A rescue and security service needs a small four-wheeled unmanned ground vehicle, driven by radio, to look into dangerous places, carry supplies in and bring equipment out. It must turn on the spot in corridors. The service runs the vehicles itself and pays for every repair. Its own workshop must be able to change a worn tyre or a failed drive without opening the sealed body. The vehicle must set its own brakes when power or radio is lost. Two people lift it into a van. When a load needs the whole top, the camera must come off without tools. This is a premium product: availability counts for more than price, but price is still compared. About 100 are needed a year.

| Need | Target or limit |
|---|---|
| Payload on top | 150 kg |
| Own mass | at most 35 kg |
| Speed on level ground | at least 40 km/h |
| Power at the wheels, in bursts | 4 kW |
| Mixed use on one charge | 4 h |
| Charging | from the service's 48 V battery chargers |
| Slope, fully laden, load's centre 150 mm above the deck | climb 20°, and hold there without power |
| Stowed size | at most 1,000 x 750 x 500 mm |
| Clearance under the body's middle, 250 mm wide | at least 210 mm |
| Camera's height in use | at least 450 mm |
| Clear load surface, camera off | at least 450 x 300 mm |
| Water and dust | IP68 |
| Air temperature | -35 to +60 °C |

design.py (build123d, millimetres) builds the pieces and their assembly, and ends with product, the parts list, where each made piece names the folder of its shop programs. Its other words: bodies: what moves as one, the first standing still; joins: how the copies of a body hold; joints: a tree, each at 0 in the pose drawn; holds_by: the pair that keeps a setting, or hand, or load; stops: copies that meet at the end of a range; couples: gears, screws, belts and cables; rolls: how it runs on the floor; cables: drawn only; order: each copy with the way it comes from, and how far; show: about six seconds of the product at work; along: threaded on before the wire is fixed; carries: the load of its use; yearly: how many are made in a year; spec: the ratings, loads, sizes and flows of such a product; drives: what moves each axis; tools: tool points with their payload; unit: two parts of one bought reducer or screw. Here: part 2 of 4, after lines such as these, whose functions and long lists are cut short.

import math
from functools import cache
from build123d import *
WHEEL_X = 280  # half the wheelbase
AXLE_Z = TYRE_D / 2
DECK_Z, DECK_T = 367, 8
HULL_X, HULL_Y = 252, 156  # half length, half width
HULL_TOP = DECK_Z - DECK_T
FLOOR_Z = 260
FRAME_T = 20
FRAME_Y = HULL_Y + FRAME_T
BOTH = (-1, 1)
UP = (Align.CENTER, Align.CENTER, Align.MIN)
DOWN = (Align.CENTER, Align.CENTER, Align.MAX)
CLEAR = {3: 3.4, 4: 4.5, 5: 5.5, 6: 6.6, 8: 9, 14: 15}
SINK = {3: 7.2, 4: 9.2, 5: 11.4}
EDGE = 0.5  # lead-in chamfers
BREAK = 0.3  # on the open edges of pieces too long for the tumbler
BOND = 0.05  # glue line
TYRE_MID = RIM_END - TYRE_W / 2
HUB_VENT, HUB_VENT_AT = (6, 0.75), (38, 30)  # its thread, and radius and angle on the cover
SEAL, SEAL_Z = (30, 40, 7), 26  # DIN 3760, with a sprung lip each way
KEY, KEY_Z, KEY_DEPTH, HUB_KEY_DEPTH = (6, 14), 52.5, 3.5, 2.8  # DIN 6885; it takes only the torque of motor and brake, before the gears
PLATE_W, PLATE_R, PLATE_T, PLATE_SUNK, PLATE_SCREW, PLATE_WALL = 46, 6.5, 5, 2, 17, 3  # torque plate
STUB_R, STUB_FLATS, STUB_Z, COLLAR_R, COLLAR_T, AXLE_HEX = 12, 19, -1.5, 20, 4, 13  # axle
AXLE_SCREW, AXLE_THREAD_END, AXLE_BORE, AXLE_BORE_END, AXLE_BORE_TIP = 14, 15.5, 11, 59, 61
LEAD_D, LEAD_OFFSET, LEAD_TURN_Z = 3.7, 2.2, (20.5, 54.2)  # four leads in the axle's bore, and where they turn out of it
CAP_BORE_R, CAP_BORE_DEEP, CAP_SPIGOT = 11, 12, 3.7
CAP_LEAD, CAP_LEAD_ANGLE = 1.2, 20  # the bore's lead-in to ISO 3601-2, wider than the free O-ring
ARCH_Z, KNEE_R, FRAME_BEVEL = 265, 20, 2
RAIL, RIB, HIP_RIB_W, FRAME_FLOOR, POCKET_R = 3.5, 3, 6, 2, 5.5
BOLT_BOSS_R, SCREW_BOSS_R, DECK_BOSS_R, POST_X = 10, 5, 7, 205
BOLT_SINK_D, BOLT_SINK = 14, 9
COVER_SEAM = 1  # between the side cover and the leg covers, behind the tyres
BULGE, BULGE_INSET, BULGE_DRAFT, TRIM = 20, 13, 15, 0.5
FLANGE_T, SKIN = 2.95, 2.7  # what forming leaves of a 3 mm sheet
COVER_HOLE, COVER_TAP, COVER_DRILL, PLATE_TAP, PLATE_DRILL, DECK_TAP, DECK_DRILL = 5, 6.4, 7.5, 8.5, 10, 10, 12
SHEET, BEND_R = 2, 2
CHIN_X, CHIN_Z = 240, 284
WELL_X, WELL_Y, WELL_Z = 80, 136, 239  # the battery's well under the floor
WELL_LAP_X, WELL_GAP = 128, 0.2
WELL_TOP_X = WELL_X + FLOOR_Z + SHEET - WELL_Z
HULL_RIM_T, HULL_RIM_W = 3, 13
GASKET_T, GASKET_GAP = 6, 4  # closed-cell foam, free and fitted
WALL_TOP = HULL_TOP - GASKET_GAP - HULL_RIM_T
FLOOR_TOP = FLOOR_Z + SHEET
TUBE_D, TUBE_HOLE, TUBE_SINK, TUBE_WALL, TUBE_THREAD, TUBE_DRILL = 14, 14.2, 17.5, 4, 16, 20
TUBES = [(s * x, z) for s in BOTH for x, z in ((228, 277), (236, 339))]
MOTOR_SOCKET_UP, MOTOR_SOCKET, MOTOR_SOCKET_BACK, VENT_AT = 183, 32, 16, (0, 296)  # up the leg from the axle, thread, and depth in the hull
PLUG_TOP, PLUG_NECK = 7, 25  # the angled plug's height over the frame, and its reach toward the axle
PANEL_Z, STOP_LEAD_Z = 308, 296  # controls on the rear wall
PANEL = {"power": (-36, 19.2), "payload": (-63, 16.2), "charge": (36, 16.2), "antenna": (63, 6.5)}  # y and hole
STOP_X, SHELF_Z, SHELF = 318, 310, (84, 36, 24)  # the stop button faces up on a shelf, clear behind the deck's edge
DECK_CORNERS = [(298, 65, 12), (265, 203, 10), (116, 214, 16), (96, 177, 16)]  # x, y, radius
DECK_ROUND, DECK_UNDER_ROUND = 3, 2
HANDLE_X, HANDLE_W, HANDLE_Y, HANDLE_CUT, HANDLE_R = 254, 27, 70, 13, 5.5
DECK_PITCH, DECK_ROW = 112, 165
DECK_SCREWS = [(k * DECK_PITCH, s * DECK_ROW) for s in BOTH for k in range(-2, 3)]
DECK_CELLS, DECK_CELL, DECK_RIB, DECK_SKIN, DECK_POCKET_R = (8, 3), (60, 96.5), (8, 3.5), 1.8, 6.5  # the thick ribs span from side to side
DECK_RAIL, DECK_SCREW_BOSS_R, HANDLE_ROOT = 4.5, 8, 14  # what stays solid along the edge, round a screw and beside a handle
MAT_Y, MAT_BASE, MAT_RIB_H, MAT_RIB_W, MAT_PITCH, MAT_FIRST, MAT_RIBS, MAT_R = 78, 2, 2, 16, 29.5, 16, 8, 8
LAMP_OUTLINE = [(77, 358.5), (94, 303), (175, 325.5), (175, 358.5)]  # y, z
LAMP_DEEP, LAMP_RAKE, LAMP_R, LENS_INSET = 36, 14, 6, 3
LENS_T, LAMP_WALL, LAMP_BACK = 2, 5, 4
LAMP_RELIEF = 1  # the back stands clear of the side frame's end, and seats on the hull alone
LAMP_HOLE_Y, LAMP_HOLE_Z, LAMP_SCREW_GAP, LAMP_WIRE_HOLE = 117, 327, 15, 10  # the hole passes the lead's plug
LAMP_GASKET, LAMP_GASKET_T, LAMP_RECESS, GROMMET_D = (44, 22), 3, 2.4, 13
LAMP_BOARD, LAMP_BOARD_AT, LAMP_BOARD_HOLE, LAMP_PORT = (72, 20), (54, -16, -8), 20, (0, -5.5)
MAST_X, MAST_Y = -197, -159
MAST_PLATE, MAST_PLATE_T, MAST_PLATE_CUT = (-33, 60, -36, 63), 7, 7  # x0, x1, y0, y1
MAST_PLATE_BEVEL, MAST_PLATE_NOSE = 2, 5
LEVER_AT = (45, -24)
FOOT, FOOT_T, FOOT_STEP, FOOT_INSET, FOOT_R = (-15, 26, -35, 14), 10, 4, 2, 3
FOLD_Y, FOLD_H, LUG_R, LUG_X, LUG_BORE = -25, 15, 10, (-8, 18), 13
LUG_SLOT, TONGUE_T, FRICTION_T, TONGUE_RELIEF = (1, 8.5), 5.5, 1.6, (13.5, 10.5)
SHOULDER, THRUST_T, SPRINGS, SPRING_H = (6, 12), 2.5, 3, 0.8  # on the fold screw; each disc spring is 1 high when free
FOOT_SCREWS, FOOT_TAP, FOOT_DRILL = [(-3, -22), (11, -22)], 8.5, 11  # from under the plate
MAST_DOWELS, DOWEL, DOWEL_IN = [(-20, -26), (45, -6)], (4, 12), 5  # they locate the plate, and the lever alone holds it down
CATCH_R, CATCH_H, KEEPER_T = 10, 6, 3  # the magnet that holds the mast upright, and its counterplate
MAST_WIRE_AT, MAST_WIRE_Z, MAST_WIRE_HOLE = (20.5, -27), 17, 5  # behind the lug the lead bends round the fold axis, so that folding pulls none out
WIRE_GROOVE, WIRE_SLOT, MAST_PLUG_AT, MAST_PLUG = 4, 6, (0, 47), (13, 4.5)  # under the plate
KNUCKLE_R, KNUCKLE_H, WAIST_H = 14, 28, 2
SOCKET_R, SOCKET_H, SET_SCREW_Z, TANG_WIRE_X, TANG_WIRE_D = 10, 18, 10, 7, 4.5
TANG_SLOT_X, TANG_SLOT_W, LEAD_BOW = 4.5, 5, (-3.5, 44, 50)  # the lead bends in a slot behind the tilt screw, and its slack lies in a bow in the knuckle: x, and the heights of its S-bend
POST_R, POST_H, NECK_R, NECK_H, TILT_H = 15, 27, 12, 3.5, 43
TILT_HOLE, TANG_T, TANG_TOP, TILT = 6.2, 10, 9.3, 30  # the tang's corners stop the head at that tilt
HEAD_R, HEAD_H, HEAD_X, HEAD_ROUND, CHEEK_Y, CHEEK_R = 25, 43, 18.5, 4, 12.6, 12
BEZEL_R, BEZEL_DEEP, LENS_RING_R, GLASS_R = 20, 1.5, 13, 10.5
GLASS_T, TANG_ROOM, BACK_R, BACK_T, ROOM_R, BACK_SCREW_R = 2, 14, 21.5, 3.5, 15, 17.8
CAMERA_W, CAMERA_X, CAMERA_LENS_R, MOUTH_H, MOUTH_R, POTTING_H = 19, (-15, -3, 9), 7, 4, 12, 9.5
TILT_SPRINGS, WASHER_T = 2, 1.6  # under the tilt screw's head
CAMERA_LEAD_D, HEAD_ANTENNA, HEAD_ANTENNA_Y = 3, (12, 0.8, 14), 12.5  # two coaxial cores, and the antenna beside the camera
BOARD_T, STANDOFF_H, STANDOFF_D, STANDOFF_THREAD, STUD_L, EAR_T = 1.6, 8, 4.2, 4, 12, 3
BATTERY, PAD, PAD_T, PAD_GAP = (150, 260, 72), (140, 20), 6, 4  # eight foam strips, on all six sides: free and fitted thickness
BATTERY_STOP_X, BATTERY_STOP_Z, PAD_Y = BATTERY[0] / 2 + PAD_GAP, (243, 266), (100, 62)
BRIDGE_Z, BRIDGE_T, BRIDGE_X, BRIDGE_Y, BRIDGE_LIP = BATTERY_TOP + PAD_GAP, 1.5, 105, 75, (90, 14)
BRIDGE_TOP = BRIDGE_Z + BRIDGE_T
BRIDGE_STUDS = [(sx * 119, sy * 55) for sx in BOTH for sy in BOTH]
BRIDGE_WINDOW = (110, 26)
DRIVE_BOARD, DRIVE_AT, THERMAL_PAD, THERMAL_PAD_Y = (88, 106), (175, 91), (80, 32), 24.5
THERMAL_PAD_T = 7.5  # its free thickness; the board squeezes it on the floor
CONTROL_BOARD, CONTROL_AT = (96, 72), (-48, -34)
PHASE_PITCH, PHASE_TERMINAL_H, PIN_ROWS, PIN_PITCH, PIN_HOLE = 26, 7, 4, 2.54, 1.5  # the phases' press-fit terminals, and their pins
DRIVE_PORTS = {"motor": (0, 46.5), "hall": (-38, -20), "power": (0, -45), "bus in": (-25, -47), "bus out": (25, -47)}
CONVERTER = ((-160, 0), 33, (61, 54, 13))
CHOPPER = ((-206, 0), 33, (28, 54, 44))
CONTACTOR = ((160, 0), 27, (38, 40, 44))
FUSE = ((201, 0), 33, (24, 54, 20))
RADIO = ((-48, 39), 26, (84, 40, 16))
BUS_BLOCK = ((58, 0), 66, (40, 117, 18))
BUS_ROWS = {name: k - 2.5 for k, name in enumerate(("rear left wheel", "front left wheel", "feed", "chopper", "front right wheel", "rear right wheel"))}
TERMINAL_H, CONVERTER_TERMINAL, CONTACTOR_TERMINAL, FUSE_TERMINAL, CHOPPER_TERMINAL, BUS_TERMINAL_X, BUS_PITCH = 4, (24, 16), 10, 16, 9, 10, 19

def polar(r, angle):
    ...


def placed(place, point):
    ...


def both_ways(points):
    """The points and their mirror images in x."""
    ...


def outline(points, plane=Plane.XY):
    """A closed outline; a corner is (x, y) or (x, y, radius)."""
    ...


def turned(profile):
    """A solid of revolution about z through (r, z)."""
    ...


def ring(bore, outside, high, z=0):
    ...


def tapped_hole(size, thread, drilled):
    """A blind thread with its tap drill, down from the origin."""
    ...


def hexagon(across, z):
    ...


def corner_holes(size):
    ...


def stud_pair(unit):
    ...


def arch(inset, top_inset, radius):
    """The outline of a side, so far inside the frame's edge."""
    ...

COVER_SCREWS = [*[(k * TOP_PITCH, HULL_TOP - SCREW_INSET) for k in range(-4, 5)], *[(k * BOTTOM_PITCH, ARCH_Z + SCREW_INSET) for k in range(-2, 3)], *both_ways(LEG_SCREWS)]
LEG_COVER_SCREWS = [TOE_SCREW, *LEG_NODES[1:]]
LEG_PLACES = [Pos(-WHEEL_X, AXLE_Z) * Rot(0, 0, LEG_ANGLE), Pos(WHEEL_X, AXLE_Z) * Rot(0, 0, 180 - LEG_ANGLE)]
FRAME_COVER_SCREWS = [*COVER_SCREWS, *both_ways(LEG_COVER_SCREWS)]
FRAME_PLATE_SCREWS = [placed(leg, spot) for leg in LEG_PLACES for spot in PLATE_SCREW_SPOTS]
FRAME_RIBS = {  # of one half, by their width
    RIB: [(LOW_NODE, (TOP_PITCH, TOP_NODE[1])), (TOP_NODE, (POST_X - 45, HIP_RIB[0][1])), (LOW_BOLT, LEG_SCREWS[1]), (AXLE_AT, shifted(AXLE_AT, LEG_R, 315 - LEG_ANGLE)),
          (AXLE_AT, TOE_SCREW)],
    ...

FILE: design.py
@cache
def frame_pockets():
    # windows behind the hull's side, and pockets with a floor in the legs, all between rails, ribs and bosses
    with BuildSketch() as path:  # where the middle of the cutter can go
        add(arch(RAIL + POCKET_R, RAIL + POCKET_R, 1))
        for spots, r in ((FRAME_COVER_SCREWS, SCREW_BOSS_R), (TUBES, BOLT_BOSS_R), ([(x, HULL_TOP - DECK_TAP + 2) for x, y in DECK_SCREWS if y > 0], DECK_BOSS_R)):
            with Locations(*spots):
                Circle(r + POCKET_R, mode=Mode.SUBTRACT)
        with Locations(*LEG_PLACES):
            RectangleRounded(*[PLATE_W + 2 * (PLATE_WALL + POCKET_R)] * 2, PLATE_R + PLATE_WALL + POCKET_R, mode=Mode.SUBTRACT)
        for width, ribs in FRAME_RIBS.items():
            for (x0, y0), (x1, y1) in ribs:
                for s in BOTH:
                    SlotCenterPoint((s * (x0 + x1) / 2, (y0 + y1) / 2), (s * x1, y1), width + 2 * POCKET_R, mode=Mode.SUBTRACT)
    faces = [Face(face.outer_wire().offset_2d(POCKET_R)) for face in path.faces() if face.area > 15]
    behind_hull = [abs(face.center().X) < POST_X and face.center().Y > ARCH_Z for face in faces]
    return [Sketch([face for face, hidden in zip(faces, behind_hull) if hidden == through]) for through in (True, False)]


def plate_pockets():
    with BuildSketch() as pockets:
        with Locations(*LEG_PLACES):
            RectangleRounded(PLATE_W, PLATE_W, PLATE_R)
    return pockets.sketch


CAP_MOUTH_R = CAP_BORE_R + CAP_LEAD * math.tan(math.radians(CAP_LEAD_ANGLE))


def make_side_frame():
    """Two legs and the hull's side in one plate, pocketed from outside."""
    windows, pockets = frame_pockets()
    with BuildPart() as frame:
        extrude(arch(0, 0, 3), FRAME_T, dir=(0, 0, -1))
        chamfer(frame.faces().sort_by(Axis.Z)[0].edges(), FRAME_BEVEL)
        chamfer(frame.faces().sort_by(Axis.Z)[-1].edges(), BREAK)
        extrude(windows, FRAME_T, dir=(0, 0, -1), mode=Mode.SUBTRACT)
        extrude(pockets, FRAME_T - FRAME_FLOOR, dir=(0, 0, -1), mode=Mode.SUBTRACT)
        extrude(plate_pockets(), PLATE_SUNK, dir=(0, 0, -1), mode=Mode.SUBTRACT)
        with Locations(*TUBES):
            CounterBoreHole(CLEAR[8] / 2, BOLT_SINK_D / 2, BOLT_SINK, FRAME_T)
        with Locations(*FRAME_COVER_SCREWS):
            add(tapped_hole(4, COVER_TAP, COVER_DRILL), mode=Mode.SUBTRACT)
        with Locations(*[(x, y, -PLATE_SUNK) for x, y in FRAME_PLATE_SCREWS]):
            add(tapped_hole(4, PLATE_TAP, PLATE_DRILL), mode=Mode.SUBTRACT)
        with Locations(*[Location((s * WHEEL_X, AXLE_Z, -FRAME_T), (180, 0, 0)) for s in BOTH]):
            CounterBoreHole(CLEAR[AXLE_SCREW] / 2, CAP_BORE_R, CAP_BORE_DEEP, FRAME_T)
            Cone(CAP_BORE_R, CAP_MOUTH_R, CAP_LEAD, align=DOWN, mode=Mode.SUBTRACT)
        with Locations(*[Location((x, HULL_TOP, DECK_ROW - FRAME_Y), (-90, 0, 0)) for x, y in DECK_SCREWS if y > 0]):
            add(tapped_hole(5, DECK_TAP, DECK_DRILL), mode=Mode.SUBTRACT)
    return frame.part


def bulge(less):
    """The cover's bulge; less is 0 for its outside and the skin for its inside."""
    draft, high = math.radians(BULGE_DRAFT), BULGE - less
    sections = []
    for z in (-1, high):
        side = BULGE_INSET + (z - SKIN) * math.tan(draft) + less / math.cos(draft)
        top = BULGE_INSET + z - SKIN + less * math.sqrt(2)
        sections.append(Pos(0, 0, z) * arch(side, top, 7 - less))
    with BuildPart() as body:
        loft([s.face() for s in sections], ruled=True)
        fillet(body.faces().sort_by(Axis.Z)[-1].edges(), SKIN + 0.8 - less)
    return body.part


COVER_END = HULL_X - TRIM
LEG_COVER_X = COVER_END + COVER_SEAM


@cache
def cover_shell():
    """The formed sheet of one side, which is cut into the side cover and two leg covers."""
    with BuildPart() as shell:
        extrude(arch(TRIM, TRIM, 3), FLANGE_T, dir=(0, 0, 1))
        add(bulge(0))
        add(bulge(SKIN), mode=Mode.SUBTRACT)
        split(bisect_by=Plane.XY, keep=Keep.TOP)
    return shell.part


def side_cover_outline():
    with BuildSketch() as edge:
        add(arch(TRIM, TRIM, 3))
        Rectangle(2 * COVER_END, 2 * DECK_Z, mode=Mode.INTERSECT)
    return edge.sketch


def leg_cover_outline():
    # cut back round the axle, and open below it so that water and mud fall out
    r = COLLAR_R + 1
    with BuildSketch() as edge:
        add(arch(TRIM, TRIM, 3))
        add(outline([(LEG_COVER_X, HULL_TOP), (LEG_COVER_X, AXLE_Z + r), (WHEEL_X + r, AXLE_Z + r, r), (WHEEL_X + r, 0), (2 * WHEEL_X, 0), (2 * WHEEL_X, HULL_TOP)]), mode=Mode.INTERSECT)
    return edge.sketch


def trimmed_cover(edge, screws):
    with BuildPart() as cover:
        add(cover_shell())
        extrude(edge, BULGE + 1, dir=(0, 0, 1), mode=Mode.INTERSECT)
        with Locations(*[(x, y, FLANGE_T) for x, y in screws]):
            Cylinder(COVER_HOLE / 2, FLANGE_T, align=DOWN, mode=Mode.SUBTRACT)
    return cover.part


def make_side_cover():
    """It ends short of the axles, so that it comes off downward, and bares the motor plugs while deck and wheels stay on."""
    return trimmed_cover(side_cover_outline(), COVER_SCREWS)


def make_leg_cover_right():
    return trimmed_cover(leg_cover_outline(), LEG_COVER_SCREWS)


def make_leg_cover_left():
    with BuildPart() as cover:
        add(mirror(make_leg_cover_right(), Plane.YZ, mode=Mode.PRIVATE))
    return cover.part


# ================================================================ hull
def middle_line(outside, thickness):
    """The middle of a sheet whose outer face runs through the points, with the metal on its left."""
    normals = [(Vector(b) - Vector(a)).normalized().rotate(Axis.Z, 90) for a, b in zip(outside, outside[1:])]
    pairs = zip([normals[0], *normals], [*normals, normals[-1]])
    return [tuple(Vector(p) + (m + n) * (thickness / 2 / (1 + m.dot(n))))[:2] for p, (m, n) in zip(outside, pairs)]


def sheet_section(outside, thickness):
    with BuildSketch(Plane.XZ) as section:
        with BuildLine() as line:
            FilletPolyline(*middle_line(outside, thickness), radius=BEND_R + thickness / 2)
        trace(line.wire(), line_width=thickness)
    return section.sketch


PAN_SECTION = both_ways([(-HULL_X, WALL_TOP), (-HULL_X, CHIN_Z), (-CHIN_X, FLOOR_Z)])
PAN_Y = HULL_Y - SHEET
WELL_SECTION = both_ways([(-WELL_LAP_X, FLOOR_TOP), (-WELL_TOP_X, FLOOR_TOP), (-WELL_X, WELL_Z)])
WELL_OPENING = (2 * (WELL_TOP_X + 1), 2 * (WELL_Y + WELL_GAP))
BRIDGE_SECTION = both_ways([(-WELL_LAP_X, FLOOR_TOP + SHEET), (-BRIDGE_X, FLOOR_TOP + SHEET), (-BRIDGE_X, BRIDGE_Z)])
DRIVE_PLACES = [Pos(sx * DRIVE_AT[0], sy * DRIVE_AT[1]) * Rot(0, 0, 90 - 90 * sy) for sy, sx in ((-1, -1), (-1, 1), (1, 1), (1, -1))]
DRIVE_BUSHES = [placed(place, spot) for place in DRIVE_PLACES for spot in corner_holes(DRIVE_BOARD)]
CONTROL_STANDOFFS = [(CONTROL_AT[0] + x, CONTROL_AT[1] + y) for x, y in corner_holes(CONTROL_BOARD)]
FLOOR_STUDS = [spot for unit in (CONVERTER, CHOPPER, CONTACTOR, FUSE) for spot in stud_pair(unit)]
TOP_STUDS = [*stud_pair(RADIO), *stud_pair(BUS_BLOCK)]
LAMP_HOLES = [(s * (LAMP_HOLE_Y + k * LAMP_SCREW_GAP), LAMP_HOLE_Z, CLEAR[4] if k else LAMP_WIRE_HOLE) for s in BOTH for k in (-1, 0, 1)]
WALL_HOLES = {-1: LAMP_HOLES, 1: [*LAMP_HOLES, *[(y, PANEL_Z, d) for y, d in PANEL.values()], (0, STOP_LEAD_Z, 12.3)]}  # y, z, diameter in the nose and the tail


def make_hull_pan():
    """Nose, floor and tail from one sheet; no fastener pierces the floor."""
    with BuildPart() as pan:
        extrude(sheet_section(PAN_SECTION, SHEET), PAN_Y, both=True)
        with BuildSketch(Plane.XY.offset(FLOOR_Z)):
            Rectangle(*WELL_OPENING)
        extrude(amount=SHEET, mode=Mode.SUBTRACT)
        for end, holes in WALL_HOLES.items():
            with BuildSketch(Plane.YZ.offset(end * HULL_X)):
                for y, z, d in holes:
                    with Locations((y, z)):
                        Circle(d / 2)
            extrude(amount=-end * SHEET, mode=Mode.SUBTRACT)
    return pan.part


def make_hull_side():
    with BuildPart() as side:
        with BuildSketch():
            add(outline([p if p[1] == WALL_TOP else (*p, BEND_R + SHEET) for p in PAN_SECTION]))
            with Locations(*[placed(leg, (MOTOR_SOCKET_UP, 0)) for leg in LEG_PLACES]):
                Circle(MOTOR_SOCKET / 2 + 0.15, mode=Mode.SUBTRACT)
            with Locations(VENT_AT):
                Circle(12.3 / 2, mode=Mode.SUBTRACT)  # M12 vent
        extrude(amount=SHEET)
        chamfer(side.faces().sort_by(Axis.Z)[-1].outer_wire().edges(), BREAK)
        with Locations(*[(x, y, SHEET) for x, y in TUBES]):
            CounterSinkHole(TUBE_HOLE / 2, TUBE_SINK / 2, SHEET, 90)  # weld chamfers
    return side.part


def hull_lip(inset):
    with BuildSketch() as lip:
        RectangleRounded(2 * (HULL_X - inset), 2 * (HULL_Y - inset), 1)
        RectangleRounded(2 * (HULL_X - HULL_RIM_W + inset), 2 * (HULL_Y - HULL_RIM_W + inset), 6, mode=Mode.SUBTRACT)
    return lip.sketch


def make_hull_rim():
    with BuildPart() as rim:
        extrude(hull_lip(0), HULL_RIM_T)
    return rim.part


def make_deck_gasket():
    with BuildPart() as gasket:
        extrude(hull_lip(1.5), GASKET_T)
    return gasket.part


def make_battery_well():
    with BuildPart() as well:
        extrude(sheet_section(WELL_SECTION, SHEET), WELL_Y - SHEET, both=True)
        with Locations(*[(x, y, FLOOR_TOP) for x, y in BRIDGE_STUDS]):
            Cylinder(2, SHEET, align=UP, mode=Mode.SUBTRACT)
    return well.part


def make_well_cheek():
    reach = WELL_OPENING[0] / 2 - WELL_GAP
    with BuildPart() as cheek:
        extrude(outline(both_ways([(reach, FLOOR_TOP + 2 * SHEET), (reach, WELL_Z + reach - WELL_X), (WELL_X, WELL_Z)])), SHEET, dir=(0, 0, 1))
    return cheek.part


def make_battery_stop():
    # welded across the well before and behind the battery
    with BuildPart() as stop:
        Box(BATTERY_STOP_Z[1] - BATTERY_STOP_Z[0], 2 * (WELL_Y - SHEET), SHEET, align=UP)
    return stop.part


def make_cross_tube():
    # passes through the hull's sides, is TIG-welded all round from outside and dressed flush; the side frames bolt into it
    with BuildPart() as tube:
        Cylinder(TUBE_D / 2, 2 * HULL_Y)
        Cylinder(TUBE_D / 2 - TUBE_WALL, 2 * HULL_Y, mode=Mode.SUBTRACT)
        with Locations(Pos(0, 0, HULL_Y), Location((0, 0, -HULL_Y), (180, 0, 0))):
            add(tapped_hole(8, TUBE_THREAD, TUBE_DRILL), mode=Mode.SUBTRACT)
    return tube.part


def channel(half_width, z, high):
    return both_ways([(-half_width, z + high), (-half_width, z)])


SHELF_SECTION = channel(SHELF[1] / 2, 0, SHELF[2])


def make_stop_shelf():
    # a channel, welded end-on to the tail with its flanges down
    with BuildPart() as shelf:
        extrude(sheet_section(SHELF_SECTION, SHEET), SHELF[0] / 2, both=True)
        with Locations((0, STOP_X - HULL_X - SHELF[0] / 2, SHEET)):
            Hole(16.2 / 2, SHEET)
    return shelf.part


BRIDGE_WINDOW_Z = (FLOOR_TOP + SHEET + BRIDGE_Z) / 2


def make_battery_bridge():
    # holds the battery down, and carries control board, radio and distribution block
    with BuildPart() as bridge:
        extrude(sheet_section(BRIDGE_SECTION, BRIDGE_T), BRIDGE_Y, both=True)
        lips = sheet_section(channel(BRIDGE_Y + BEND_R + BRIDGE_T, BRIDGE_Z, BRIDGE_LIP[1]), BRIDGE_T)  # they keep it from bowing
        extrude(Rot(0, 0, 90) * lips, BRIDGE_LIP[0], both=True)
        with BuildSketch(Plane.XY.offset(FLOOR_Z)):
            with Locations(*BRIDGE_STUDS):
                Circle(2.5)
            with Locations(*TOP_STUDS):
                Circle(2)
            with Locations(*CONTROL_STANDOFFS):
                Circle(STANDOFF_D / 2)
        extrude(amount=BRIDGE_TOP - FLOOR_Z, mode=Mode.SUBTRACT)
        with BuildSketch(Plane.YZ):
            with Locations((0, BRIDGE_WINDOW_Z)):
                RectangleRounded(*BRIDGE_WINDOW, 6)
        extrude(amount=WELL_LAP_X, both=True, mode=Mode.SUBTRACT)
    return bridge.part


def make_battery_pad():
    with BuildPart() as pad:
        with BuildSketch():
            RectangleRounded(*PAD, 3)
        extrude(amount=PAD_T)
    return pad.part


# ================================================================ deck
def deck_outline():
    half = [*DECK_CORNERS, *[(-x, y, r) for x, y, r in reversed(DECK_CORNERS)]]
    return outline([*half, *[(-x, -y, r) for x, y, r in half]])


def handle_slots():
    outer = HANDLE_X + HANDLE_W
    half = [(HANDLE_X, HANDLE_Y), (outer - HANDLE_CUT, HANDLE_Y), (outer, HANDLE_Y - HANDLE_CUT)]
    with BuildSketch() as slots:
        add(outline([(x, s * y, HANDLE_R) for s in BOTH for x, y in half[::-s]]))
        mirror(about=Plane.YZ)
    return slots.sketch


def on_deck(spot):
    return MAST_X + spot[0], MAST_Y + spot[1]


DECK_SOCKET = on_deck(MAST_PLUG_AT)
DECK_TAPS, DOWEL_HOLE = [(*on_deck(LEVER_AT), 6), (*DECK_SOCKET, 12)], DOWEL[0] + 0.1


def deck_pockets():
    # a grid of ribs under the deck; it stays solid on the gasket and under the mast
    r, mast_x = DECK_POCKET_R, DECK_CELL[0] * (1 - DECK_CELLS[0]) / 2
    with BuildSketch() as path:  # where the middle of the cutter can go outside the gasket
        add(deck_outline())
        offset(amount=-DECK_RAIL - r)
        RectangleRounded(2 * (HULL_X + r), 2 * (HULL_Y + r), r + 2, mode=Mode.SUBTRACT)
        Rectangle(4 * HULL_X, 2 * (HANDLE_Y + HANDLE_ROOT + r), mode=Mode.SUBTRACT)
        with GridLocations(DECK_CELL[0], 0, DECK_CELLS[0] + 1, 1):
            Rectangle(DECK_RIB[0] + 2 * r, 4 * HULL_Y, mode=Mode.SUBTRACT)
        with Locations(*DECK_SCREWS):
            Circle(DECK_SCREW_BOSS_R + r, mode=Mode.SUBTRACT)
        with Locations((-HULL_X, -HULL_Y)):
            Rectangle(HULL_X - 2 * DECK_CELL[0] + r, HULL_Y, align=(Align.MIN, Align.MAX), mode=Mode.SUBTRACT)
    with BuildSketch() as pockets:
        with GridLocations(*DECK_CELL, *DECK_CELLS):
            Rectangle(DECK_CELL[0] - DECK_RIB[0], DECK_CELL[1] - DECK_RIB[1])
        with Locations((mast_x, DECK_SOCKET[1] + 12)):
            Rectangle(DECK_CELL[0], DECK_CELL[1] / 2, align=(Align.CENTER, Align.MAX), mode=Mode.SUBTRACT)
        fillet(pockets.vertices(), r)
        add([Face(face.outer_wire().offset_2d(r)) for face in path.faces()])
    return pockets.sketch


def make_deck():
    with BuildPart() as deck:
        with BuildSketch():
            add(deck_outline())
            add(handle_slots(), mode=Mode.SUBTRACT)
        extrude(amount=-DECK_T)
        fillet(deck.faces().sort_by(Axis.Z)[-1].edges(), DECK_ROUND)
        fillet(deck.faces().sort_by(Axis.Z)[0].edges(), DECK_UNDER_ROUND)
        extrude(Pos(0, 0, -DECK_T) * deck_pockets(), DECK_T - DECK_SKIN, dir=(0, 0, 1), mode=Mode.SUBTRACT)
        with Locations(*DECK_SCREWS):
            CounterSinkHole(CLEAR[5] / 2, SINK[5] / 2, DECK_T, 90)
        for x, y, d in DECK_TAPS:
            with Locations((x, y)):
                Hole(d / 2, DECK_T)
        with Locations(*map(on_deck, MAST_DOWELS)):
            Hole(DOWEL_HOLE / 2, DECK_T)
    return deck.part


MAT_X = MAT_FIRST + (MAT_RIBS - 1) * MAT_PITCH + MAT_RIB_W / 2


def make_deck_mat():
    with BuildPart() as mat:
        with BuildSketch() as base:
            RectangleRounded(2 * MAT_X, 2 * MAT_Y, MAT_R)
        extrude(amount=MAT_BASE)
        with BuildSketch():
            with Locations(*[(s * (MAT_FIRST + k * MAT_PITCH), 0) for s in BOTH for k in range(MAT_RIBS)]):
                Rectangle(MAT_RIB_W, 2 * MAT_Y)
            add(base.sketch, mode=Mode.INTERSECT)
        extrude(amount=MAT_BASE + MAT_RIB_H)
    return mat.part


# ================================================================ lamps
LAMP_FACE = Plane((LAMP_DEEP, *LAMP_OUTLINE[0]), x_dir=(*polar(1, 90 + LAMP_RAKE), 0), z_dir=(*polar(1, LAMP_RAKE), 0))


def lamp_outline(inset, stretch=1):
    """The housing's outline from its upper inner corner; stretch lays it on the raked face."""
    y0, z0 = LAMP_OUTLINE[0]
    with BuildSketch() as shape:
        add(outline([((y - y0) * stretch, z - z0) for y, z in LAMP_OUTLINE]))
        if inset:
            offset(amount=-inset, kind=Kind.INTERSECTION)
        fillet(shape.vertices().filter_by(lambda v: v.Y < -10), max(LAMP_R - inset, 2))
        fillet(shape.vertices().filter_by(lambda v: v.Y > -10), 1)
    return shape.sketch


def lens_outline(play=0):
    return lamp_outline(LENS_INSET + play, 1 / math.cos(math.radians(LAMP_RAKE)))

@cache
def make_lamp_housing_left():
    back = Plane((0, *LAMP_OUTLINE[0]), x_dir=(0, 1, 0), z_dir=(1, 0, 0))
    board = LAMP_FACE * Pos(*LAMP_BOARD_AT)
    with BuildPart() as housing:
        extrude(back * lamp_outline(0), LAMP_DEEP, dir=(1, 0, 0))
        split(bisect_by=LAMP_FACE, keep=Keep.BOTTOM)
        extrude(back.offset(LAMP_BACK) * lamp_outline(LAMP_WALL), LAMP_DEEP, dir=(1, 0, 0), mode=Mode.SUBTRACT)
        extrude(LAMP_FACE * lens_outline(), LENS_T, dir=-LAMP_FACE.z_dir, mode=Mode.SUBTRACT)
        for s in BOTH:  # posts for the board
            post = board * Pos(s * LAMP_BOARD_HOLE, 0)
            with Locations(post):
                Cylinder(3, (post.position.X - 2) / math.cos(math.radians(LAMP_RAKE)), align=DOWN)
                Cylinder(0.9, 6.5, align=DOWN, mode=Mode.SUBTRACT)
        holes = Location((0, LAMP_HOLE_Y, LAMP_HOLE_Z), (0, 90, 90))
        with Locations(*[holes * Pos(s * LAMP_SCREW_GAP, 0) for s in BOTH]):
            Cylinder(5, LAMP_RECESS + 9.5, align=UP)
            Cylinder(2.5, LAMP_RECESS + 7.5, align=UP, mode=Mode.SUBTRACT)  # heat-set inserts M4
        with Locations(holes):
            Cylinder(LAMP_WIRE_HOLE / 2, LAMP_BACK, align=UP, mode=Mode.SUBTRACT)
        with BuildSketch(holes):
            SlotOverall(LAMP_GASKET[0] + 1.5, LAMP_GASKET[1] + 1.5)
        extrude(amount=LAMP_RECESS, mode=Mode.SUBTRACT)
        with BuildSketch(Plane.YZ):
            with Locations((FRAME_Y, HULL_TOP)):
                Rectangle(FRAME_T + LAMP_RELIEF, HULL_TOP - FLOOR_Z, align=(Align.MAX, Align.MAX))
        extrude(amount=LAMP_RELIEF, mode=Mode.SUBTRACT)
    return housing.part


def make_lamp_housing_right():
    with BuildPart() as housing:
        add(mirror(make_lamp_housing_left(), Plane.XZ, mode=Mode.PRIVATE))
    return housing.part


def make_lamp_lens():
    with BuildPart() as lens:
        extrude(lens_outline(0.25), LENS_T / 2, both=True)
    return lens.part


def make_lamp_gasket():
    with BuildPart() as gasket:
        with BuildSketch():
            SlotOverall(*LAMP_GASKET)
            Circle(GROMMET_D / 2 + EDGE, mode=Mode.SUBTRACT)
            with GridLocations(2 * LAMP_SCREW_GAP, 0, 2, 1):
                Circle(CLEAR[4] / 2, mode=Mode.SUBTRACT)
        extrude(amount=LAMP_GASKET_T)
    return gasket.part


def bare_board(size, holes, hole_d):
    with BuildPart() as board:
        with BuildSketch():
            RectangleRounded(*size, 2)
            with Locations(*holes):
                Circle(hole_d / 2, mode=Mode.SUBTRACT)
        extrude(amount=BOARD_T)
    return board.part


def make_lamp_board():
    return bare_board(LAMP_BOARD, [(s * LAMP_BOARD_HOLE, 0) for s in BOTH], 2.7)


def make_drive_board():
    x, y = DRIVE_PORTS["motor"]
    with BuildPart() as board:
        add(bare_board(DRIVE_BOARD, corner_holes(DRIVE_BOARD), 3.2))
        with Locations(*[(x + k * PHASE_PITCH, y, BOARD_T) for k in (-1, 0, 1)]):
            with GridLocations(PIN_PITCH, PIN_PITCH, PIN_ROWS, PIN_ROWS):
                Hole(PIN_HOLE / 2, BOARD_T)
    return board.part


def make_control_board():
    return bare_board(CONTROL_BOARD, corner_holes(CONTROL_BOARD), 3.2)


# ================================================================ mast
def box_outline(x0, x1, y0, y1, radius):
    return outline([(x0, y0, radius), (x1, y0, radius), (x1, y1, radius), (x0, y1, radius)])


def mast_plate_outline():
    x0, x1, y0, y1 = MAST_PLATE
    c = MAST_PLATE_CUT
    return outline([(x0, y0 + c), (x0 + c, y0), (x1 - c, y0), (x1, y0 + c), (x1, y1 - c), (x1 - c, y1), (x0 + c, y1), (x0, y1 - c)])


WIRE_SLOT_END = tuple(Vector(MAST_WIRE_AT) + (Vector(MAST_PLUG_AT) - Vector(MAST_WIRE_AT)).normalized() * WIRE_SLOT)[:2]
DOWEL_SEAT = DOWEL[0] - 0.02


def make_mast_plate():
    """The mast is a module: with the lever out it lifts off its dowels and its socket, and frees the deck screw under it."""
    with BuildPart() as plate:
        extrude(mast_plate_outline(), MAST_PLATE_T, dir=(0, 0, 1))
        chamfer(plate.faces().sort_by(Axis.Z)[-1].edges(), MAST_PLATE_BEVEL)
        x0, low = MAST_PLATE[0], MAST_PLATE_T - MAST_PLATE_NOSE
        extrude(outline([(x0, low), (x0 + MAST_PLATE_NOSE, MAST_PLATE_T), (x0, MAST_PLATE_T)], Plane.XZ), 100, both=True, mode=Mode.SUBTRACT)
        for end, deep in ((MAST_PLUG_AT, WIRE_GROOVE), (WIRE_SLOT_END, MAST_PLATE_T)):  # the camera lead's way to its plug
            with BuildSketch():
                SlotCenterPoint((Vector(MAST_WIRE_AT) + Vector(end)) / 2, end, WIRE_GROOVE)
            extrude(amount=deep, mode=Mode.SUBTRACT)
        with Locations(MAST_PLUG_AT):
            Cylinder(MAST_PLUG[0] / 2 + BOND, MAST_PLUG[1], align=UP, mode=Mode.SUBTRACT)
        with Locations(*MAST_DOWELS):
            Cylinder(DOWEL_SEAT / 2, DOWEL_IN, align=UP, mode=Mode.SUBTRACT)
            Cylinder(DOWEL[0] / 2 - 0.1, DOWEL_IN + 0.6, align=UP, mode=Mode.SUBTRACT)
        with Locations(*[Location((x, y, 0), (180, 0, 0)) for x, y in FOOT_SCREWS]):
            CounterSinkHole(CLEAR[4] / 2, SINK[4] / 2, MAST_PLATE_T, 90)
        with Locations(LEVER_AT):
            Cylinder(CLEAR[6] / 2, MAST_PLATE_T, align=UP, mode=Mode.SUBTRACT)
    return plate.part


FOLD_AXIS = Location((0, FOLD_Y, FOLD_H), (0, -90, 0))  # z points forward


def foot_outline(inset):
    x0, x1, y0, y1 = FOOT
    return box_outline(x0 + inset, x1 - inset, y0 + inset, y1 - inset, FOOT_R)


def make_mast_foot():
    """Its top face is z = 0."""
    with BuildPart() as foot:
        extrude(foot_outline(0), FOOT_T - FOOT_STEP, dir=(0, 0, -1))
        extrude(foot_outline(FOOT_INSET), FOOT_T, dir=(0, 0, -1))
        with BuildSketch(Plane.YZ.offset(LUG_X[0])):
            with Locations((FOLD_Y, FOLD_H)):
                Circle(LUG_R)
                Rectangle(2 * LUG_R, FOLD_H, align=(Align.CENTER, Align.MAX))
        extrude(amount=LUG_X[1] - LUG_X[0])
        with Locations((sum(LUG_SLOT) / 2, FOLD_Y, FOLD_H - LUG_R)):
            Box(LUG_SLOT[1] - LUG_SLOT[0], 3 * LUG_R, 3 * LUG_R, align=UP, mode=Mode.SUBTRACT)
        with Locations(Pos(LUG_X[0], 0, 0) * FOLD_AXIS):
            Cylinder(LUG_BORE / 2, LUG_SLOT[0] - LUG_X[0], align=DOWN, mode=Mode.SUBTRACT)
            Cylinder(2.5, LUG_X[1] - LUG_X[0], align=DOWN, mode=Mode.SUBTRACT)
        with Locations(*[Location((x, y, -FOOT_T), (180, 0, 0)) for x, y in FOOT_SCREWS]):
            add(tapped_hole(4, FOOT_TAP, FOOT_DRILL), mode=Mode.SUBTRACT)
        Cylinder(CATCH_R + BOND, CATCH_H + BOND, align=DOWN, mode=Mode.SUBTRACT)
        with Locations(MAST_WIRE_AT):
            Cylinder(MAST_WIRE_HOLE / 2, FOOT_T, align=DOWN, mode=Mode.SUBTRACT)
    return foot.part


TONGUE_X = LUG_SLOT[1] - FRICTION_T - TONGUE_T
TONGUE_R, TONGUE_HOLE = LUG_R - 0.5, SHOULDER[0] + 0.1
TONGUE_NOSE = [polar(TONGUE_R, 198), (-LUG_R, 0), (-LUG_R, 7), (-6, TONGUE_R), (0, TONGUE_R)]
SPIGOT_FOOT = KNUCKLE_H + WAIST_H
KNUCKLE_TOP, KNUCKLE_SPIGOT_R, KNUCKLE_BORE, KNUCKLE_MOUTH = SPIGOT_FOOT + SOCKET_H, SOCKET_R - 0.03, 15, 0.8
SET_FLAT, SET_FLAT_X, SET_SCREW_L = 6, 9.5, 5
THRUST_BUSH, THRUST_EDGE = (SHOULDER[0] + 0.02, LUG_BORE - 0.04), 0.3
KNUCKLE_EXIT = Location((0, 0, MAST_WIRE_Z), (0, 90, 0))


def make_mast_knuckle():
    """Stands on the foot when upright; the nose on its tongue stops it when folded."""
    with BuildPart() as knuckle:
        add(turned([(0, 0), (KNUCKLE_R, 0), (KNUCKLE_R, KNUCKLE_H), (KNUCKLE_R - 1, KNUCKLE_H), (KNUCKLE_R - 1, SPIGOT_FOOT), (KNUCKLE_SPIGOT_R, SPIGOT_FOOT), (KNUCKLE_SPIGOT_R, KNUCKLE_TOP - 1),
                    (KNUCKLE_SPIGOT_R - 1, KNUCKLE_TOP), (0, KNUCKLE_TOP)]))
        with BuildSketch(Plane.YZ.offset(TONGUE_X)):
            with Locations((FOLD_Y, FOLD_H)):
                Circle(TONGUE_R)
                Rectangle(-FOLD_Y, 2 * TONGUE_R, align=(Align.MIN, Align.CENTER))
                add(outline([(0, 0), *TONGUE_NOSE[::-1]]))
                Circle(TONGUE_HOLE / 2, mode=Mode.SUBTRACT)
        extrude(amount=TONGUE_T)
        for x, side, y in zip((TONGUE_X, TONGUE_X + TONGUE_T), (Align.MAX, Align.MIN), TONGUE_RELIEF):  # flats beside the tongue, where the cutter runs out
            with Locations((x, -y, 0)):
                Box(KNUCKLE_R, KNUCKLE_R, SPIGOT_FOOT, align=(side, Align.MAX, Align.MIN), mode=Mode.SUBTRACT)
        Cylinder(KNUCKLE_BORE / 2, KNUCKLE_TOP, align=UP, mode=Mode.SUBTRACT)
        chamfer(knuckle.faces().sort_by(Axis.Z)[-1].inner_wires()[0].edges(), KNUCKLE_MOUTH)  # the lead slides over it
        Cylinder(CATCH_R + BOND, KEEPER_T, align=UP, mode=Mode.SUBTRACT)
        with Locations(KNUCKLE_EXIT):
            Cylinder(MAST_WIRE_HOLE / 2, KNUCKLE_R, align=UP, mode=Mode.SUBTRACT)
        with Locations((SET_FLAT_X, 0, SPIGOT_FOOT + SET_SCREW_Z)):
            Box(SOCKET_R, 2 * SOCKET_R, SET_FLAT, align=(Align.MIN, Align.CENTER, Align.CENTER), mode=Mode.SUBTRACT)  # flat for the set screw
    return knuckle.part


def make_thrust_bush():
    # passes the springs' force to the tongue, and bears the fold screw in the front cheek
    with BuildPart() as bush:
        add(ring(*THRUST_BUSH, THRUST_T))
        chamfer(bush.faces().sort_by(Axis.Z)[-1].inner_wires()[0].edges(), THRUST_EDGE)
    return bush.part


POST_TOP = TILT_H + TANG_TOP
POST_OUTSIDE = [(NECK_R, POST_TOP), (NECK_R, POST_H), (POST_R - EDGE, POST_H), (POST_R, POST_H - EDGE), (POST_R, 1), (POST_R - 1, 0)]
POST_BORE = [(SOCKET_R + EDGE, 0), (SOCKET_R, EDGE), (SOCKET_R, SOCKET_H + 6)]


TANG_FOOT = POST_H + NECK_H
TANG_SLOT_CUTS = [(0, TANG_FOOT - TILT_H), (TILT, -TANG_WIRE_D)]  # the slot's floor is upright, and from the tilt axis it leans forward: lean and lower end


def make_mast_post():
    with BuildPart() as post:
        add(turned([(0, POST_TOP), *POST_OUTSIDE, *POST_BORE, (0, POST_BORE[-1][1])]))
        with Locations(*[(0, s * (TANG_T + NECK_R) / 2, TANG_FOOT) for s in BOTH]):
            Box(2 * NECK_R, NECK_R, POST_TOP, align=UP, mode=Mode.SUBTRACT)
        with Locations(Location((0, 0, TILT_H), (90, 0, 0))):
            Cylinder(TILT_HOLE / 2, 2 * NECK_R, mode=Mode.SUBTRACT)
        with Locations((TANG_WIRE_X, 0, POST_TOP)):
            Cylinder(TANG_WIRE_D / 2, POST_TOP - SOCKET_H, align=DOWN, mode=Mode.SUBTRACT)
        for lean, end in TANG_SLOT_CUTS:
            with BuildSketch(Plane((0, 0, TILT_H), (0, 1, 0), Vector(1, 0, 0).rotate(Axis.Y, -lean)).offset(TANG_SLOT_X)):
                with Locations((0, end + NECK_R + TANG_TOP)):
                    SlotOverall(2 * (NECK_R + TANG_TOP), TANG_SLOT_W, rotation=90)
            extrude(amount=NECK_R, mode=Mode.SUBTRACT)
        with Locations(Location((0, 0, SET_SCREW_Z), (0, 90, 0))):
            Cylinder(2, POST_R, align=UP, mode=Mode.SUBTRACT)
    return post.part


LENS_AXIS = Location((0, 0, HEAD_H), (0, 90, 0))  # z points to the rear
BACK_SCREW_SPOTS = [polar(BACK_SCREW_R, a) for a in (60, 180, 300)]
CHEEK_IN = TANG_T / 2 + FRICTION_T
TILT_SEAT = CHEEK_Y - TILT_SPRINGS * SPRING_H - WASHER_T
ROOM_X = 4  # the floor of the room round the camera


def make_camera_head():
    """The tilt axis is y through its origin."""
    flank = polar(HEAD_R, -22)
    with BuildPart() as head:
        with BuildSketch(Plane.YZ):
            with BuildLine():
                ThreePointArc((flank[0], HEAD_H + flank[1]), (0, HEAD_H + HEAD_R), (-flank[0], HEAD_H + flank[1]))
                FilletPolyline((flank[0], HEAD_H + flank[1]), (CHEEK_Y, 7.4), (CHEEK_Y, -2 * CHEEK_R), radius=10)
                FilletPolyline((-flank[0], HEAD_H + flank[1]), (-CHEEK_Y, 7.4), (-CHEEK_Y, -2 * CHEEK_R), radius=10)
                Line((CHEEK_Y, -2 * CHEEK_R), (-CHEEK_Y, -2 * CHEEK_R))
            make_face()
        extrude(amount=HEAD_X, both=True)
        fillet([e for f in head.faces().filter_by(Plane.YZ) for e in f.edges() if e.center().Z > 1 - 2 * CHEEK_R], HEAD_ROUND)
        with BuildSketch(Plane.XZ):  # it narrows to the pivot from the side too
            Circle(CHEEK_R)
            toe = polar(CHEEK_R, -16)
            add(outline(both_ways([toe, (HEAD_X + 1, 23), (HEAD_X + 1, HEAD_H + HEAD_R + 1)])))
        extrude(amount=2 * HEAD_R, both=True, mode=Mode.INTERSECT)
        with Locations((0, 0, TANG_ROOM)):
            Box(3 * HEAD_X, 2 * CHEEK_IN, 3 * CHEEK_R, align=DOWN, mode=Mode.SUBTRACT)
        with Locations(Rot(90, 0, 0)):
            Cylinder(3.15, 2 * CHEEK_R, align=UP, mode=Mode.SUBTRACT)
            Cylinder(3.5, 2 * CHEEK_R, align=DOWN, mode=Mode.SUBTRACT)  # heat-set insert M6
            with Locations((0, 0, TILT_SEAT)):
                Cylinder(6.5, CHEEK_R, align=UP, mode=Mode.SUBTRACT)  # washer and disc springs
        with Locations(LENS_AXIS):
            add(turned([(LENS_RING_R, -HEAD_X), (LENS_RING_R, BEZEL_DEEP - HEAD_X), (BEZEL_R - 1, BEZEL_DEEP - HEAD_X), (BEZEL_R, -HEAD_X)]), mode=Mode.SUBTRACT)
            add(turned([(0, -HEAD_X), (GLASS_R + 0.3, -HEAD_X), (GLASS_R + 0.3, 0.5 + GLASS_T - HEAD_X), (CAMERA_LENS_R + 0.4, 0.5 + GLASS_T - HEAD_X), (CAMERA_LENS_R + 0.4, ROOM_X), (ROOM_R, ROOM_X),
                        (ROOM_R, HEAD_X - BACK_T - 1.2), (ROOM_R + 0.7, HEAD_X - BACK_T), (BACK_R + 0.25, HEAD_X - BACK_T), (BACK_R + 0.25, HEAD_X), (0, HEAD_X)]), mode=Mode.SUBTRACT)
            with Locations((0, 0, CAMERA_X[1])):
                Box(CAMERA_W + 0.5, CAMERA_W + 0.5, 8, align=UP, mode=Mode.SUBTRACT)
            with Locations((0, HEAD_ANTENNA_Y, ROOM_X)):
                Box(HEAD_ANTENNA[0] + 0.5, HEAD_ANTENNA[1] + 0.5, HEAD_ANTENNA[2], align=DOWN, mode=Mode.SUBTRACT)
            with Locations(*[(x, y, HEAD_X - BACK_T) for x, y in BACK_SCREW_SPOTS]):
                Cylinder(0.9, 6.5, align=DOWN, mode=Mode.SUBTRACT)
        with BuildSketch(Plane.XZ.shift_origin((TANG_WIRE_X, 0, TANG_ROOM))):  # the lead enters by a bell mouth, and is potted above it
            r, flare = TANG_WIRE_D / 2, MOUTH_R - math.sqrt(MOUTH_R**2 - MOUTH_H**2)
            with BuildLine():
                RadiusArc((r + flare, 0), (r, MOUTH_H), MOUTH_R)
                Polyline((r, MOUTH_H), (r, HEAD_H - TANG_ROOM), (0, HEAD_H - TANG_ROOM), (0, 0), (r + flare, 0))
            make_face()
        revolve(axis=Axis((TANG_WIRE_X, 0, 0), (0, 0, 1)), mode=Mode.SUBTRACT)
    return head.part


BACK_RING = (25, 3)  # a cord so thick is squeezed by 12 to 28 % over the printed bore's scatter
BACK_SPIGOT_R, BACK_GROOVE = ROOM_R - 0.3, (ROOM_R - 0.8 * BACK_RING[1], -4.8, -0.8)  # the groove's root radius and flanks
BACK_NOSE = CAMERA_X[2] + 0.2 + BACK_T - HEAD_X  # it holds the camera in its socket
BACK_OUTSIDE = [(BACK_SPIGOT_R - 0.3, BACK_NOSE), (BACK_SPIGOT_R, BACK_NOSE + 0.3), (BACK_SPIGOT_R, 0), (BACK_R, 0), (BACK_R, BACK_T)]
BACK_SCREW_HOLE, BACK_SCREW_SINK = 2.5, (4.5, 2)


def make_camera_back():
    """Its flange's underside is z = 0."""
    root, low, high = BACK_GROOVE
    with BuildPart() as back:
        add(turned([(0, BACK_NOSE), *BACK_OUTSIDE, (0, BACK_T)]))
        add(ring(2 * root, 2 * ROOM_R, high - low, low), mode=Mode.SUBTRACT)
        with Locations(*[(x, y, BACK_T) for x, y in BACK_SCREW_SPOTS]):
            CounterBoreHole(BACK_SCREW_HOLE / 2, BACK_SCREW_SINK[0] / 2, BACK_SCREW_SINK[1], BACK_T)
    return back.part


# ================================================================ bought parts
def hex_socket(across, top, deep):
    return extrude(hexagon(across, top), -deep, mode=Mode.PRIVATE)


def screw(d, length, head, across=0, deep=0):
    """A shank along -z under the head's (r, z) profile."""
    tip = min(0.1 * d, 0.6)
    with BuildPart() as part:
        add(turned([(0, head[-1][1]), (0, -length), (d / 2 - tip, -length), (d / 2, tip - length), *head]))
        if across:
            add(hex_socket(across, head[-1][1], deep), mode=Mode.SUBTRACT)
    return part.part


def make_cap_screw(d, length, high=None):
    r, across = {4: (3.5, 3), 8: (6.5, 6), 14: (10.5, 10)}[d]
    high = high or d
    return screw(d, length, [(d / 2, 0), (r, 0), (r, 0.9 * high), (r - 0.09 * high, high)], across, 0.55 * high)


def make_button_screw(d, length):
    r, high, across = 0.95 * d, 0.55 * d, {3: 2, 4: 2.5}[d]
    return screw(d, length, [(d / 2, 0), (r, 0), (r, 0.15 * high), (0.91 * r, 0.4 * high), (0.7 * r, 0.75 * high), (0.42 * r, high)], across, 0.6 * high)


def make_countersunk_screw(d, length):
    return screw(d, length, [(d / 2, -0.62 * d), (1.12 * d, 0)], {3: 2, 4: 2.5, 5: 3}[d], 0.4 * d)


def make_tapping_screw():
    return turned([(0, -6.5), (0.2, -6.5), (1.1, -4.74), (1.1, 0), (2.1, 0), (2.1, 1.06), (1.4, 1.83), (0, 1.83)])


def make_set_screw():
    return screw(4, SET_SCREW_L, [(2, 0)], 2, 2)


def make_shoulder_screw():
    return screw(5, SHOULDER[1] + 9.5, [(2.5, -SHOULDER[1]), (2.99, -SHOULDER[1]), (2.99, 0), (5, 0), (5, 4.1), (4.6, 4.5)], 3, 2.5)


def make_tilt_screw():
    with BuildPart() as part:
        add(screw(6, 25, [(3, 0), (6, 0), (6, 1.8), (5.4, 3), (4, 3.6)]))
        with Locations((0, 0, 3.6)):
            Box(14, 1.6, 1.5, rotation=(0, 0, 40), align=DOWN, mode=Mode.SUBTRACT)
    return part.part


def make_nut(d, across, high):
    with BuildPart() as nut:
        with BuildSketch():
            RegularPolygon(across / 2, 6, major_radius=False)
            Circle(d / 2, mode=Mode.SUBTRACT)
        extrude(amount=high)
    return nut.part


def make_lock_nut():
    with BuildPart() as nut:
        add(make_nut(4, 7, 3.2))
        add(turned([(2, 3.2), (3.3, 3.2), (2.8, 5), (2, 5)]))
    return nut.part


def make_stud():
    return turned([(0, 0), (2, 0), (2, STUD_L - 0.5), (1.55, STUD_L), (0, STUD_L)])


def make_weld_stud():
    return turned([(0, 0), (2.75, 0), (2.75, 1), (2, 1), (2, STUD_L - 0.5), (1.55, STUD_L), (0, STUD_L)])


def make_flange_nut():
    with BuildPart() as nut:
        add(make_lock_nut())
        add(turned([(2, 0), (5, 0), (5, 0.6), (3.4, 1.3), (2, 1.3)]))
    return nut.part


def make_weld_bush():
    high = STANDOFF_H - SHEET
    return turned([(0, 0), (3.25, 0), (3.25, 1), (2.5, 1), (2.5, high), (1.5, high), (1.5, high - STANDOFF_THREAD), (0, high - STANDOFF_THREAD)])


def make_dowel():
    r, long = DOWEL[0] / 2, DOWEL[1]
    return turned([(0, 0), (r - 0.2, 0), (r, 0.6), (r, long - 0.6), (r - 0.2, long), (0, long)])


def make_standoff():
    r = STANDOFF_D / 2  # the head that clinches flush in the sheet is drawn as a knurl
    return turned([(0, 0), (r + 0.04, 0), (r + 0.04, 1), (r, 1), (r, STANDOFF_H), (1.5, STANDOFF_H), (1.5, STANDOFF_H - STANDOFF_THREAD), (0, STANDOFF_H - STANDOFF_THREAD)])


def make_o_ring(bore, cord):
    with BuildPart() as part:
        Torus((bore + cord) / 2, cord / 2)
    return part.part


def make_bearing(size, race):
    """Its inner ring, and its outer ring with balls and seals."""
    r, high, land = size[1] / 2, size[2], 0.15 * (size[1] - size[0])
    outer = [(race / 2 + 0.05, 0.3), (r - land, 0.3), (r - land, 0), (r - 0.3, 0), (r, 0.3), (r, high - 0.3), (r - 0.3, high), (r - land, high), (r - land, high - 0.3), (race / 2 + 0.05, high - 0.3)]
    return ring(size[0], race, high), turned(outer)


def make_shaft_seal():
    r, h, w = SEAL[0] / 2, (SEAL[1] - SEAL[0]) / 2, SEAL[2]
    half = [(0, 0.22), (0.2, 0.04), (0.38, 0.1), (0.33, 0.4), (0.72, 0.4), (0.72, 0), (0.93, 0), (1, 0.1)]
    return turned([(r + a * h, b * w) for a, b in [(0.2, 0.5), *half, *[(a, 1 - b) for a, b in reversed(half)]]])


def make_circlip(size, width):
    """Sprung into its groove; a negative width for a bore."""
    r, thick = size[0] / 2, size[1]
    with BuildPart() as clip:
        with BuildSketch():
            Circle(max(r, r + width))
            Circle(min(r, r + width), mode=Mode.SUBTRACT)
            Rectangle(r / 3, 2 * r, align=(Align.CENTER, Align.MAX), mode=Mode.SUBTRACT)
        extrude(amount=thick)
    return clip.part


def make_key():
    with BuildPart() as key:
        with BuildSketch():
            SlotOverall(KEY[1], KEY[0])
        extrude(amount=KEY[0])
    return key.part


def make_disc_spring():
    return turned([(6.25, -0.5), (6.25, 0.2), (3.1, 0.5), (3.1, -0.2)])


def make_clamp_lever():
    with BuildPart() as lever:
        add(screw(6, 16, [(3, 0), (5.5, 0), (5.5, 3)]))
        with Locations((0, 0, 7.5)):
            Sphere(8)
        with BuildSketch(Plane.XZ):
            with BuildLine():
                arm = RadiusArc((0, 11), (16, 10), 22)
            SlotArc(arm, 4)
        extrude(amount=3, both=True)
    return lever.part


def make_gland(d, across, high, bore):
    with BuildPart() as gland:
        add(make_nut(bore, across, 5))
        add(turned([(bore / 2, -6), (d / 2, -6), (d / 2, 0), (d / 2 - 0.5, 5), (0.48 * across, 6), (0.48 * across, 0.75 * high), (bore / 2 + 1.5, high), (bore / 2, high)]))
    return gland.part


def make_motor_socket():
    """Its flange seals on the hull's inside, which is z = 0."""
    r = MOTOR_SOCKET / 2
    with BuildPart() as socket:
        add(turned([(0, -MOTOR_SOCKET_BACK), (r - 1, -MOTOR_SOCKET_BACK), (r - 1, -3), (r + 4, -3), (r + 4, 0), (r, 0), (r, 14), (r - 3, 14), (r - 3, 4), (0, 4)]))
        with Locations((r - 3.5, 0, 4)):
            Box(2, 2, 10, align=UP)  # key
    return socket.part


def make_motor_plug():
    r, face = MOTOR_SOCKET / 2, FRAME_T + SHEET
    with BuildPart() as plug:
        add(turned([(0, 4.2), (r - 3.05, 4.2), (r - 3.05, 14), (r, 14), (r, 7), (r + 2, 7), (r + 2, face - 3), (r, face - 3), (r, face + PLUG_TOP, 2), (0, face + PLUG_TOP)]))
        with Locations((r - 3.5, 0, 4)):
            Box(2.2, 2.2, 10, align=UP, mode=Mode.SUBTRACT)
        with Locations((0, 0, face)):
            Box(PLUG_NECK, 5 * LEAD_D, PLUG_TOP, align=(Align.MAX, Align.CENTER, Align.MIN))
    return plug.part


def make_mast_socket():
    """Screwed into the deck from below, flush with its top."""
    with BuildPart() as socket:
        extrude(hexagon(14, 0), -4)
        add(turned([(0, -16), (5, -16), (5, 0), (6, 0), (6, DECK_T - 0.1), (4, DECK_T - 0.1), (4, 2), (0, 2)]))
    return socket.part


def make_mast_plug():
    r, high = MAST_PLUG[0] / 2, MAST_PLUG[1]
    return turned([(0, -5.5), (3.4, -5.5), (3.9, -5), (3.9, 0), (r, 0), (r, high), (0, high)])


def make_catch_magnet():
    with BuildPart() as magnet:
        Cylinder(CATCH_R, CATCH_H, align=UP)
    return magnet.part


def make_hub_vent():
    with BuildPart() as vent:
        extrude(hexagon(10, 0), 4)
        Cylinder(HUB_VENT[0] / 2, 7, align=DOWN)
    return vent.part


def make_grommet():
    bore, waist, flange = 1.55, LAMP_WIRE_HOLE / 2, GROMMET_D / 2
    return turned([(bore, 1.4), (flange, 1.4, 0.6), (flange, 0), (waist, 0), (waist, -SHEET), (flange, -SHEET), (flange, -SHEET - 1.4, 0.6), (bore, -SHEET - 1.4)])


def make_vent():
    return turned([(0, -8), (6, -8), (6, 0), (8.5, 0), (8.5, 5), (7, 6.5), (0, 6.5)])


STOP_DEEP = 28


def make_stop_button():
    return turned([(0, -STOP_DEEP), (7.5, -STOP_DEEP), (7.5, -9.5), (8, -9.5), (8, 0), (10, 0), (10, 4), (9, 5), (6.7, 5), (6.7, 0), (0, 0)])


def make_stop_button_head():
    return turned([(0, 4), (6.6, 4), (6.6, 13), (15, 13, 1.5), (15, 27, 7), (0, 27)])


def make_power_button():
    with BuildPart() as body:
        add(turned([(0, -30), (8.5, -30), (8.5, -16), (9.5, -16), (9.5, 0), (11, 0), (11, 1.2), (10.2, 2), (7.3, 2), (7.3, 2.3), (0, 2.3)]))
        with Locations((0, 0, -30)):
            with GridLocations(4.75, 0, 3, 1):
                Box(0.5, 2.8, 7, align=DOWN)
    return body.part


def make_panel_socket():
    """M12 socket to IEC 61076-2, with its sealing cap."""
    return turned([(0, -19), (4, -19), (4, -15), (8, -15), (8, 0), (10, 0), (10, 4), (7.5, 4), (7.5, 11), (6.5, 12), (0, 12)])


def make_coaxial_socket():
    """SMA, thread 1/4-36."""
    return turned([(0, -14), (1.6, -14), (1.6, -9), (3.15, -9), (3.15, 0), (5, 0), (5, 2), (3.15, 2), (3.15, 9), (0, 9)])


def make_antenna():
    """Angled, so that it hangs upright behind the tail."""
    with BuildPart() as antenna:
        add(turned([(0, 9), (3.15, 9), (3.15, 3), (5.5, 3), (5.5, 13), (5, 14), (5, 26, 2), (0, 26)]))
        with Locations(Location((0, 0, 20), (0, 90, 0))):
            add(turned([(0, 0), (4.8, 0), (4, 64, 3), (0, 64)]))
    return antenna.part


def make_head_antenna():
    with BuildPart() as antenna:
        Box(*HEAD_ANTENNA, align=DOWN)
    return antenna.part


def make_battery():
    with BuildPart() as battery:
        Box(*BATTERY, align=UP)
        fillet(battery.edges(), 3)
    return battery.part


def stud_unit(unit, terminals=()):
    """A case with two ears and round terminals on top; on the floor its holes pass the weld studs' flanges."""
    _, half, size = unit
    hole = 6 if stud_pair(unit)[0] in FLOOR_STUDS else CLEAR[4]
    with BuildPart() as case:
        with BuildSketch():
            SlotCenterToCenter(2 * half, 13, rotation=90)
            with GridLocations(0, 2 * half, 1, 2):
                Circle(hole / 2, mode=Mode.SUBTRACT)
        extrude(amount=EAR_T)
        with BuildSketch():
            RectangleRounded(size[0], size[1], 4)
        extrude(amount=size[2])
        for x, y, d in terminals:
            with Locations((x, y, size[2])):
                Cylinder(d / 2, TERMINAL_H, align=UP)
    return case.part


def make_converter():
    return stud_unit(CONVERTER, [(CONVERTER_TERMINAL[0], s * CONVERTER_TERMINAL[1], 6) for s in BOTH])


def make_chopper():
    return stud_unit(CHOPPER, [(0, s * CHOPPER_TERMINAL, 10) for s in BOTH])


def make_contactor():
    return stud_unit(CONTACTOR, [(0, s * CONTACTOR_TERMINAL, 10) for s in BOTH])


def make_fuse_holder():
    return stud_unit(FUSE, [(0, s * FUSE_TERMINAL, 10) for s in BOTH])


def make_radio():
    return stud_unit(RADIO)


def make_bus_block():
    return stud_unit(BUS_BLOCK, [(s * BUS_TERMINAL_X, k * BUS_PITCH, 8) for s in BOTH for k in BUS_ROWS.values()])


def make_thermal_pad():
    with BuildPart() as pad:
        Box(*THERMAL_PAD, THERMAL_PAD_T, align=UP)
    return pad.part


def make_camera():
    front, middle, back = CAMERA_X
    with BuildPart() as camera:
        with Locations((0, 0, middle)):
            Box(CAMERA_W, CAMERA_W, back - middle, align=UP)
            Cylinder(CAMERA_LENS_R, middle - front, align=DOWN)
    return camera.part


def make_camera_window():
    with BuildPart() as glass:
        Cylinder(GLASS_R, GLASS_T, align=UP)
    return glass.part


# ================================================================ places
ABOVE, BELOW, AHEAD, ASTERN = Vector(0, 0, 1), Vector(0, 0, -1), Vector(-1, 0, 0), Vector(1, 0, 0)
LEFT, RIGHT = Vector(0, -1, 0), Vector(0, 1, 0)
FLIP = Rot(180, 0, 0)
SIDES = [Location(Plane((0, s * FRAME_Y, 0), x_dir=(-s, 0, 0), z_dir=(0, s, 0))) for s in BOTH]
AXLES = [side * leg for side in SIDES for leg in LEG_PLACES]  # front left, rear left, rear right, front right
HUBS = [side * Pos(s * WHEEL_X, AXLE_Z) * Rot(0, 0, 90) for side in SIDES for s in BOTH]
WHEELS = {"front left wheel": (-1, -1), "rear left wheel": (1, -1), "rear right wheel": (1, 1), "front right wheel": (-1, 1)}
TRACK_Y = FRAME_Y + TYRE_MID
MOTOR_SOCKETS = [place * Pos(MOTOR_SOCKET_UP, 0, -FRAME_T - SHEET) for place in AXLES]
VENTS = [side * Pos(*VENT_AT, -FRAME_T) for side in SIDES]
ENDS = [Pos(-HULL_X, 0, 0) * Rot(0, 0, 180), Pos(HULL_X, 0, 0)]
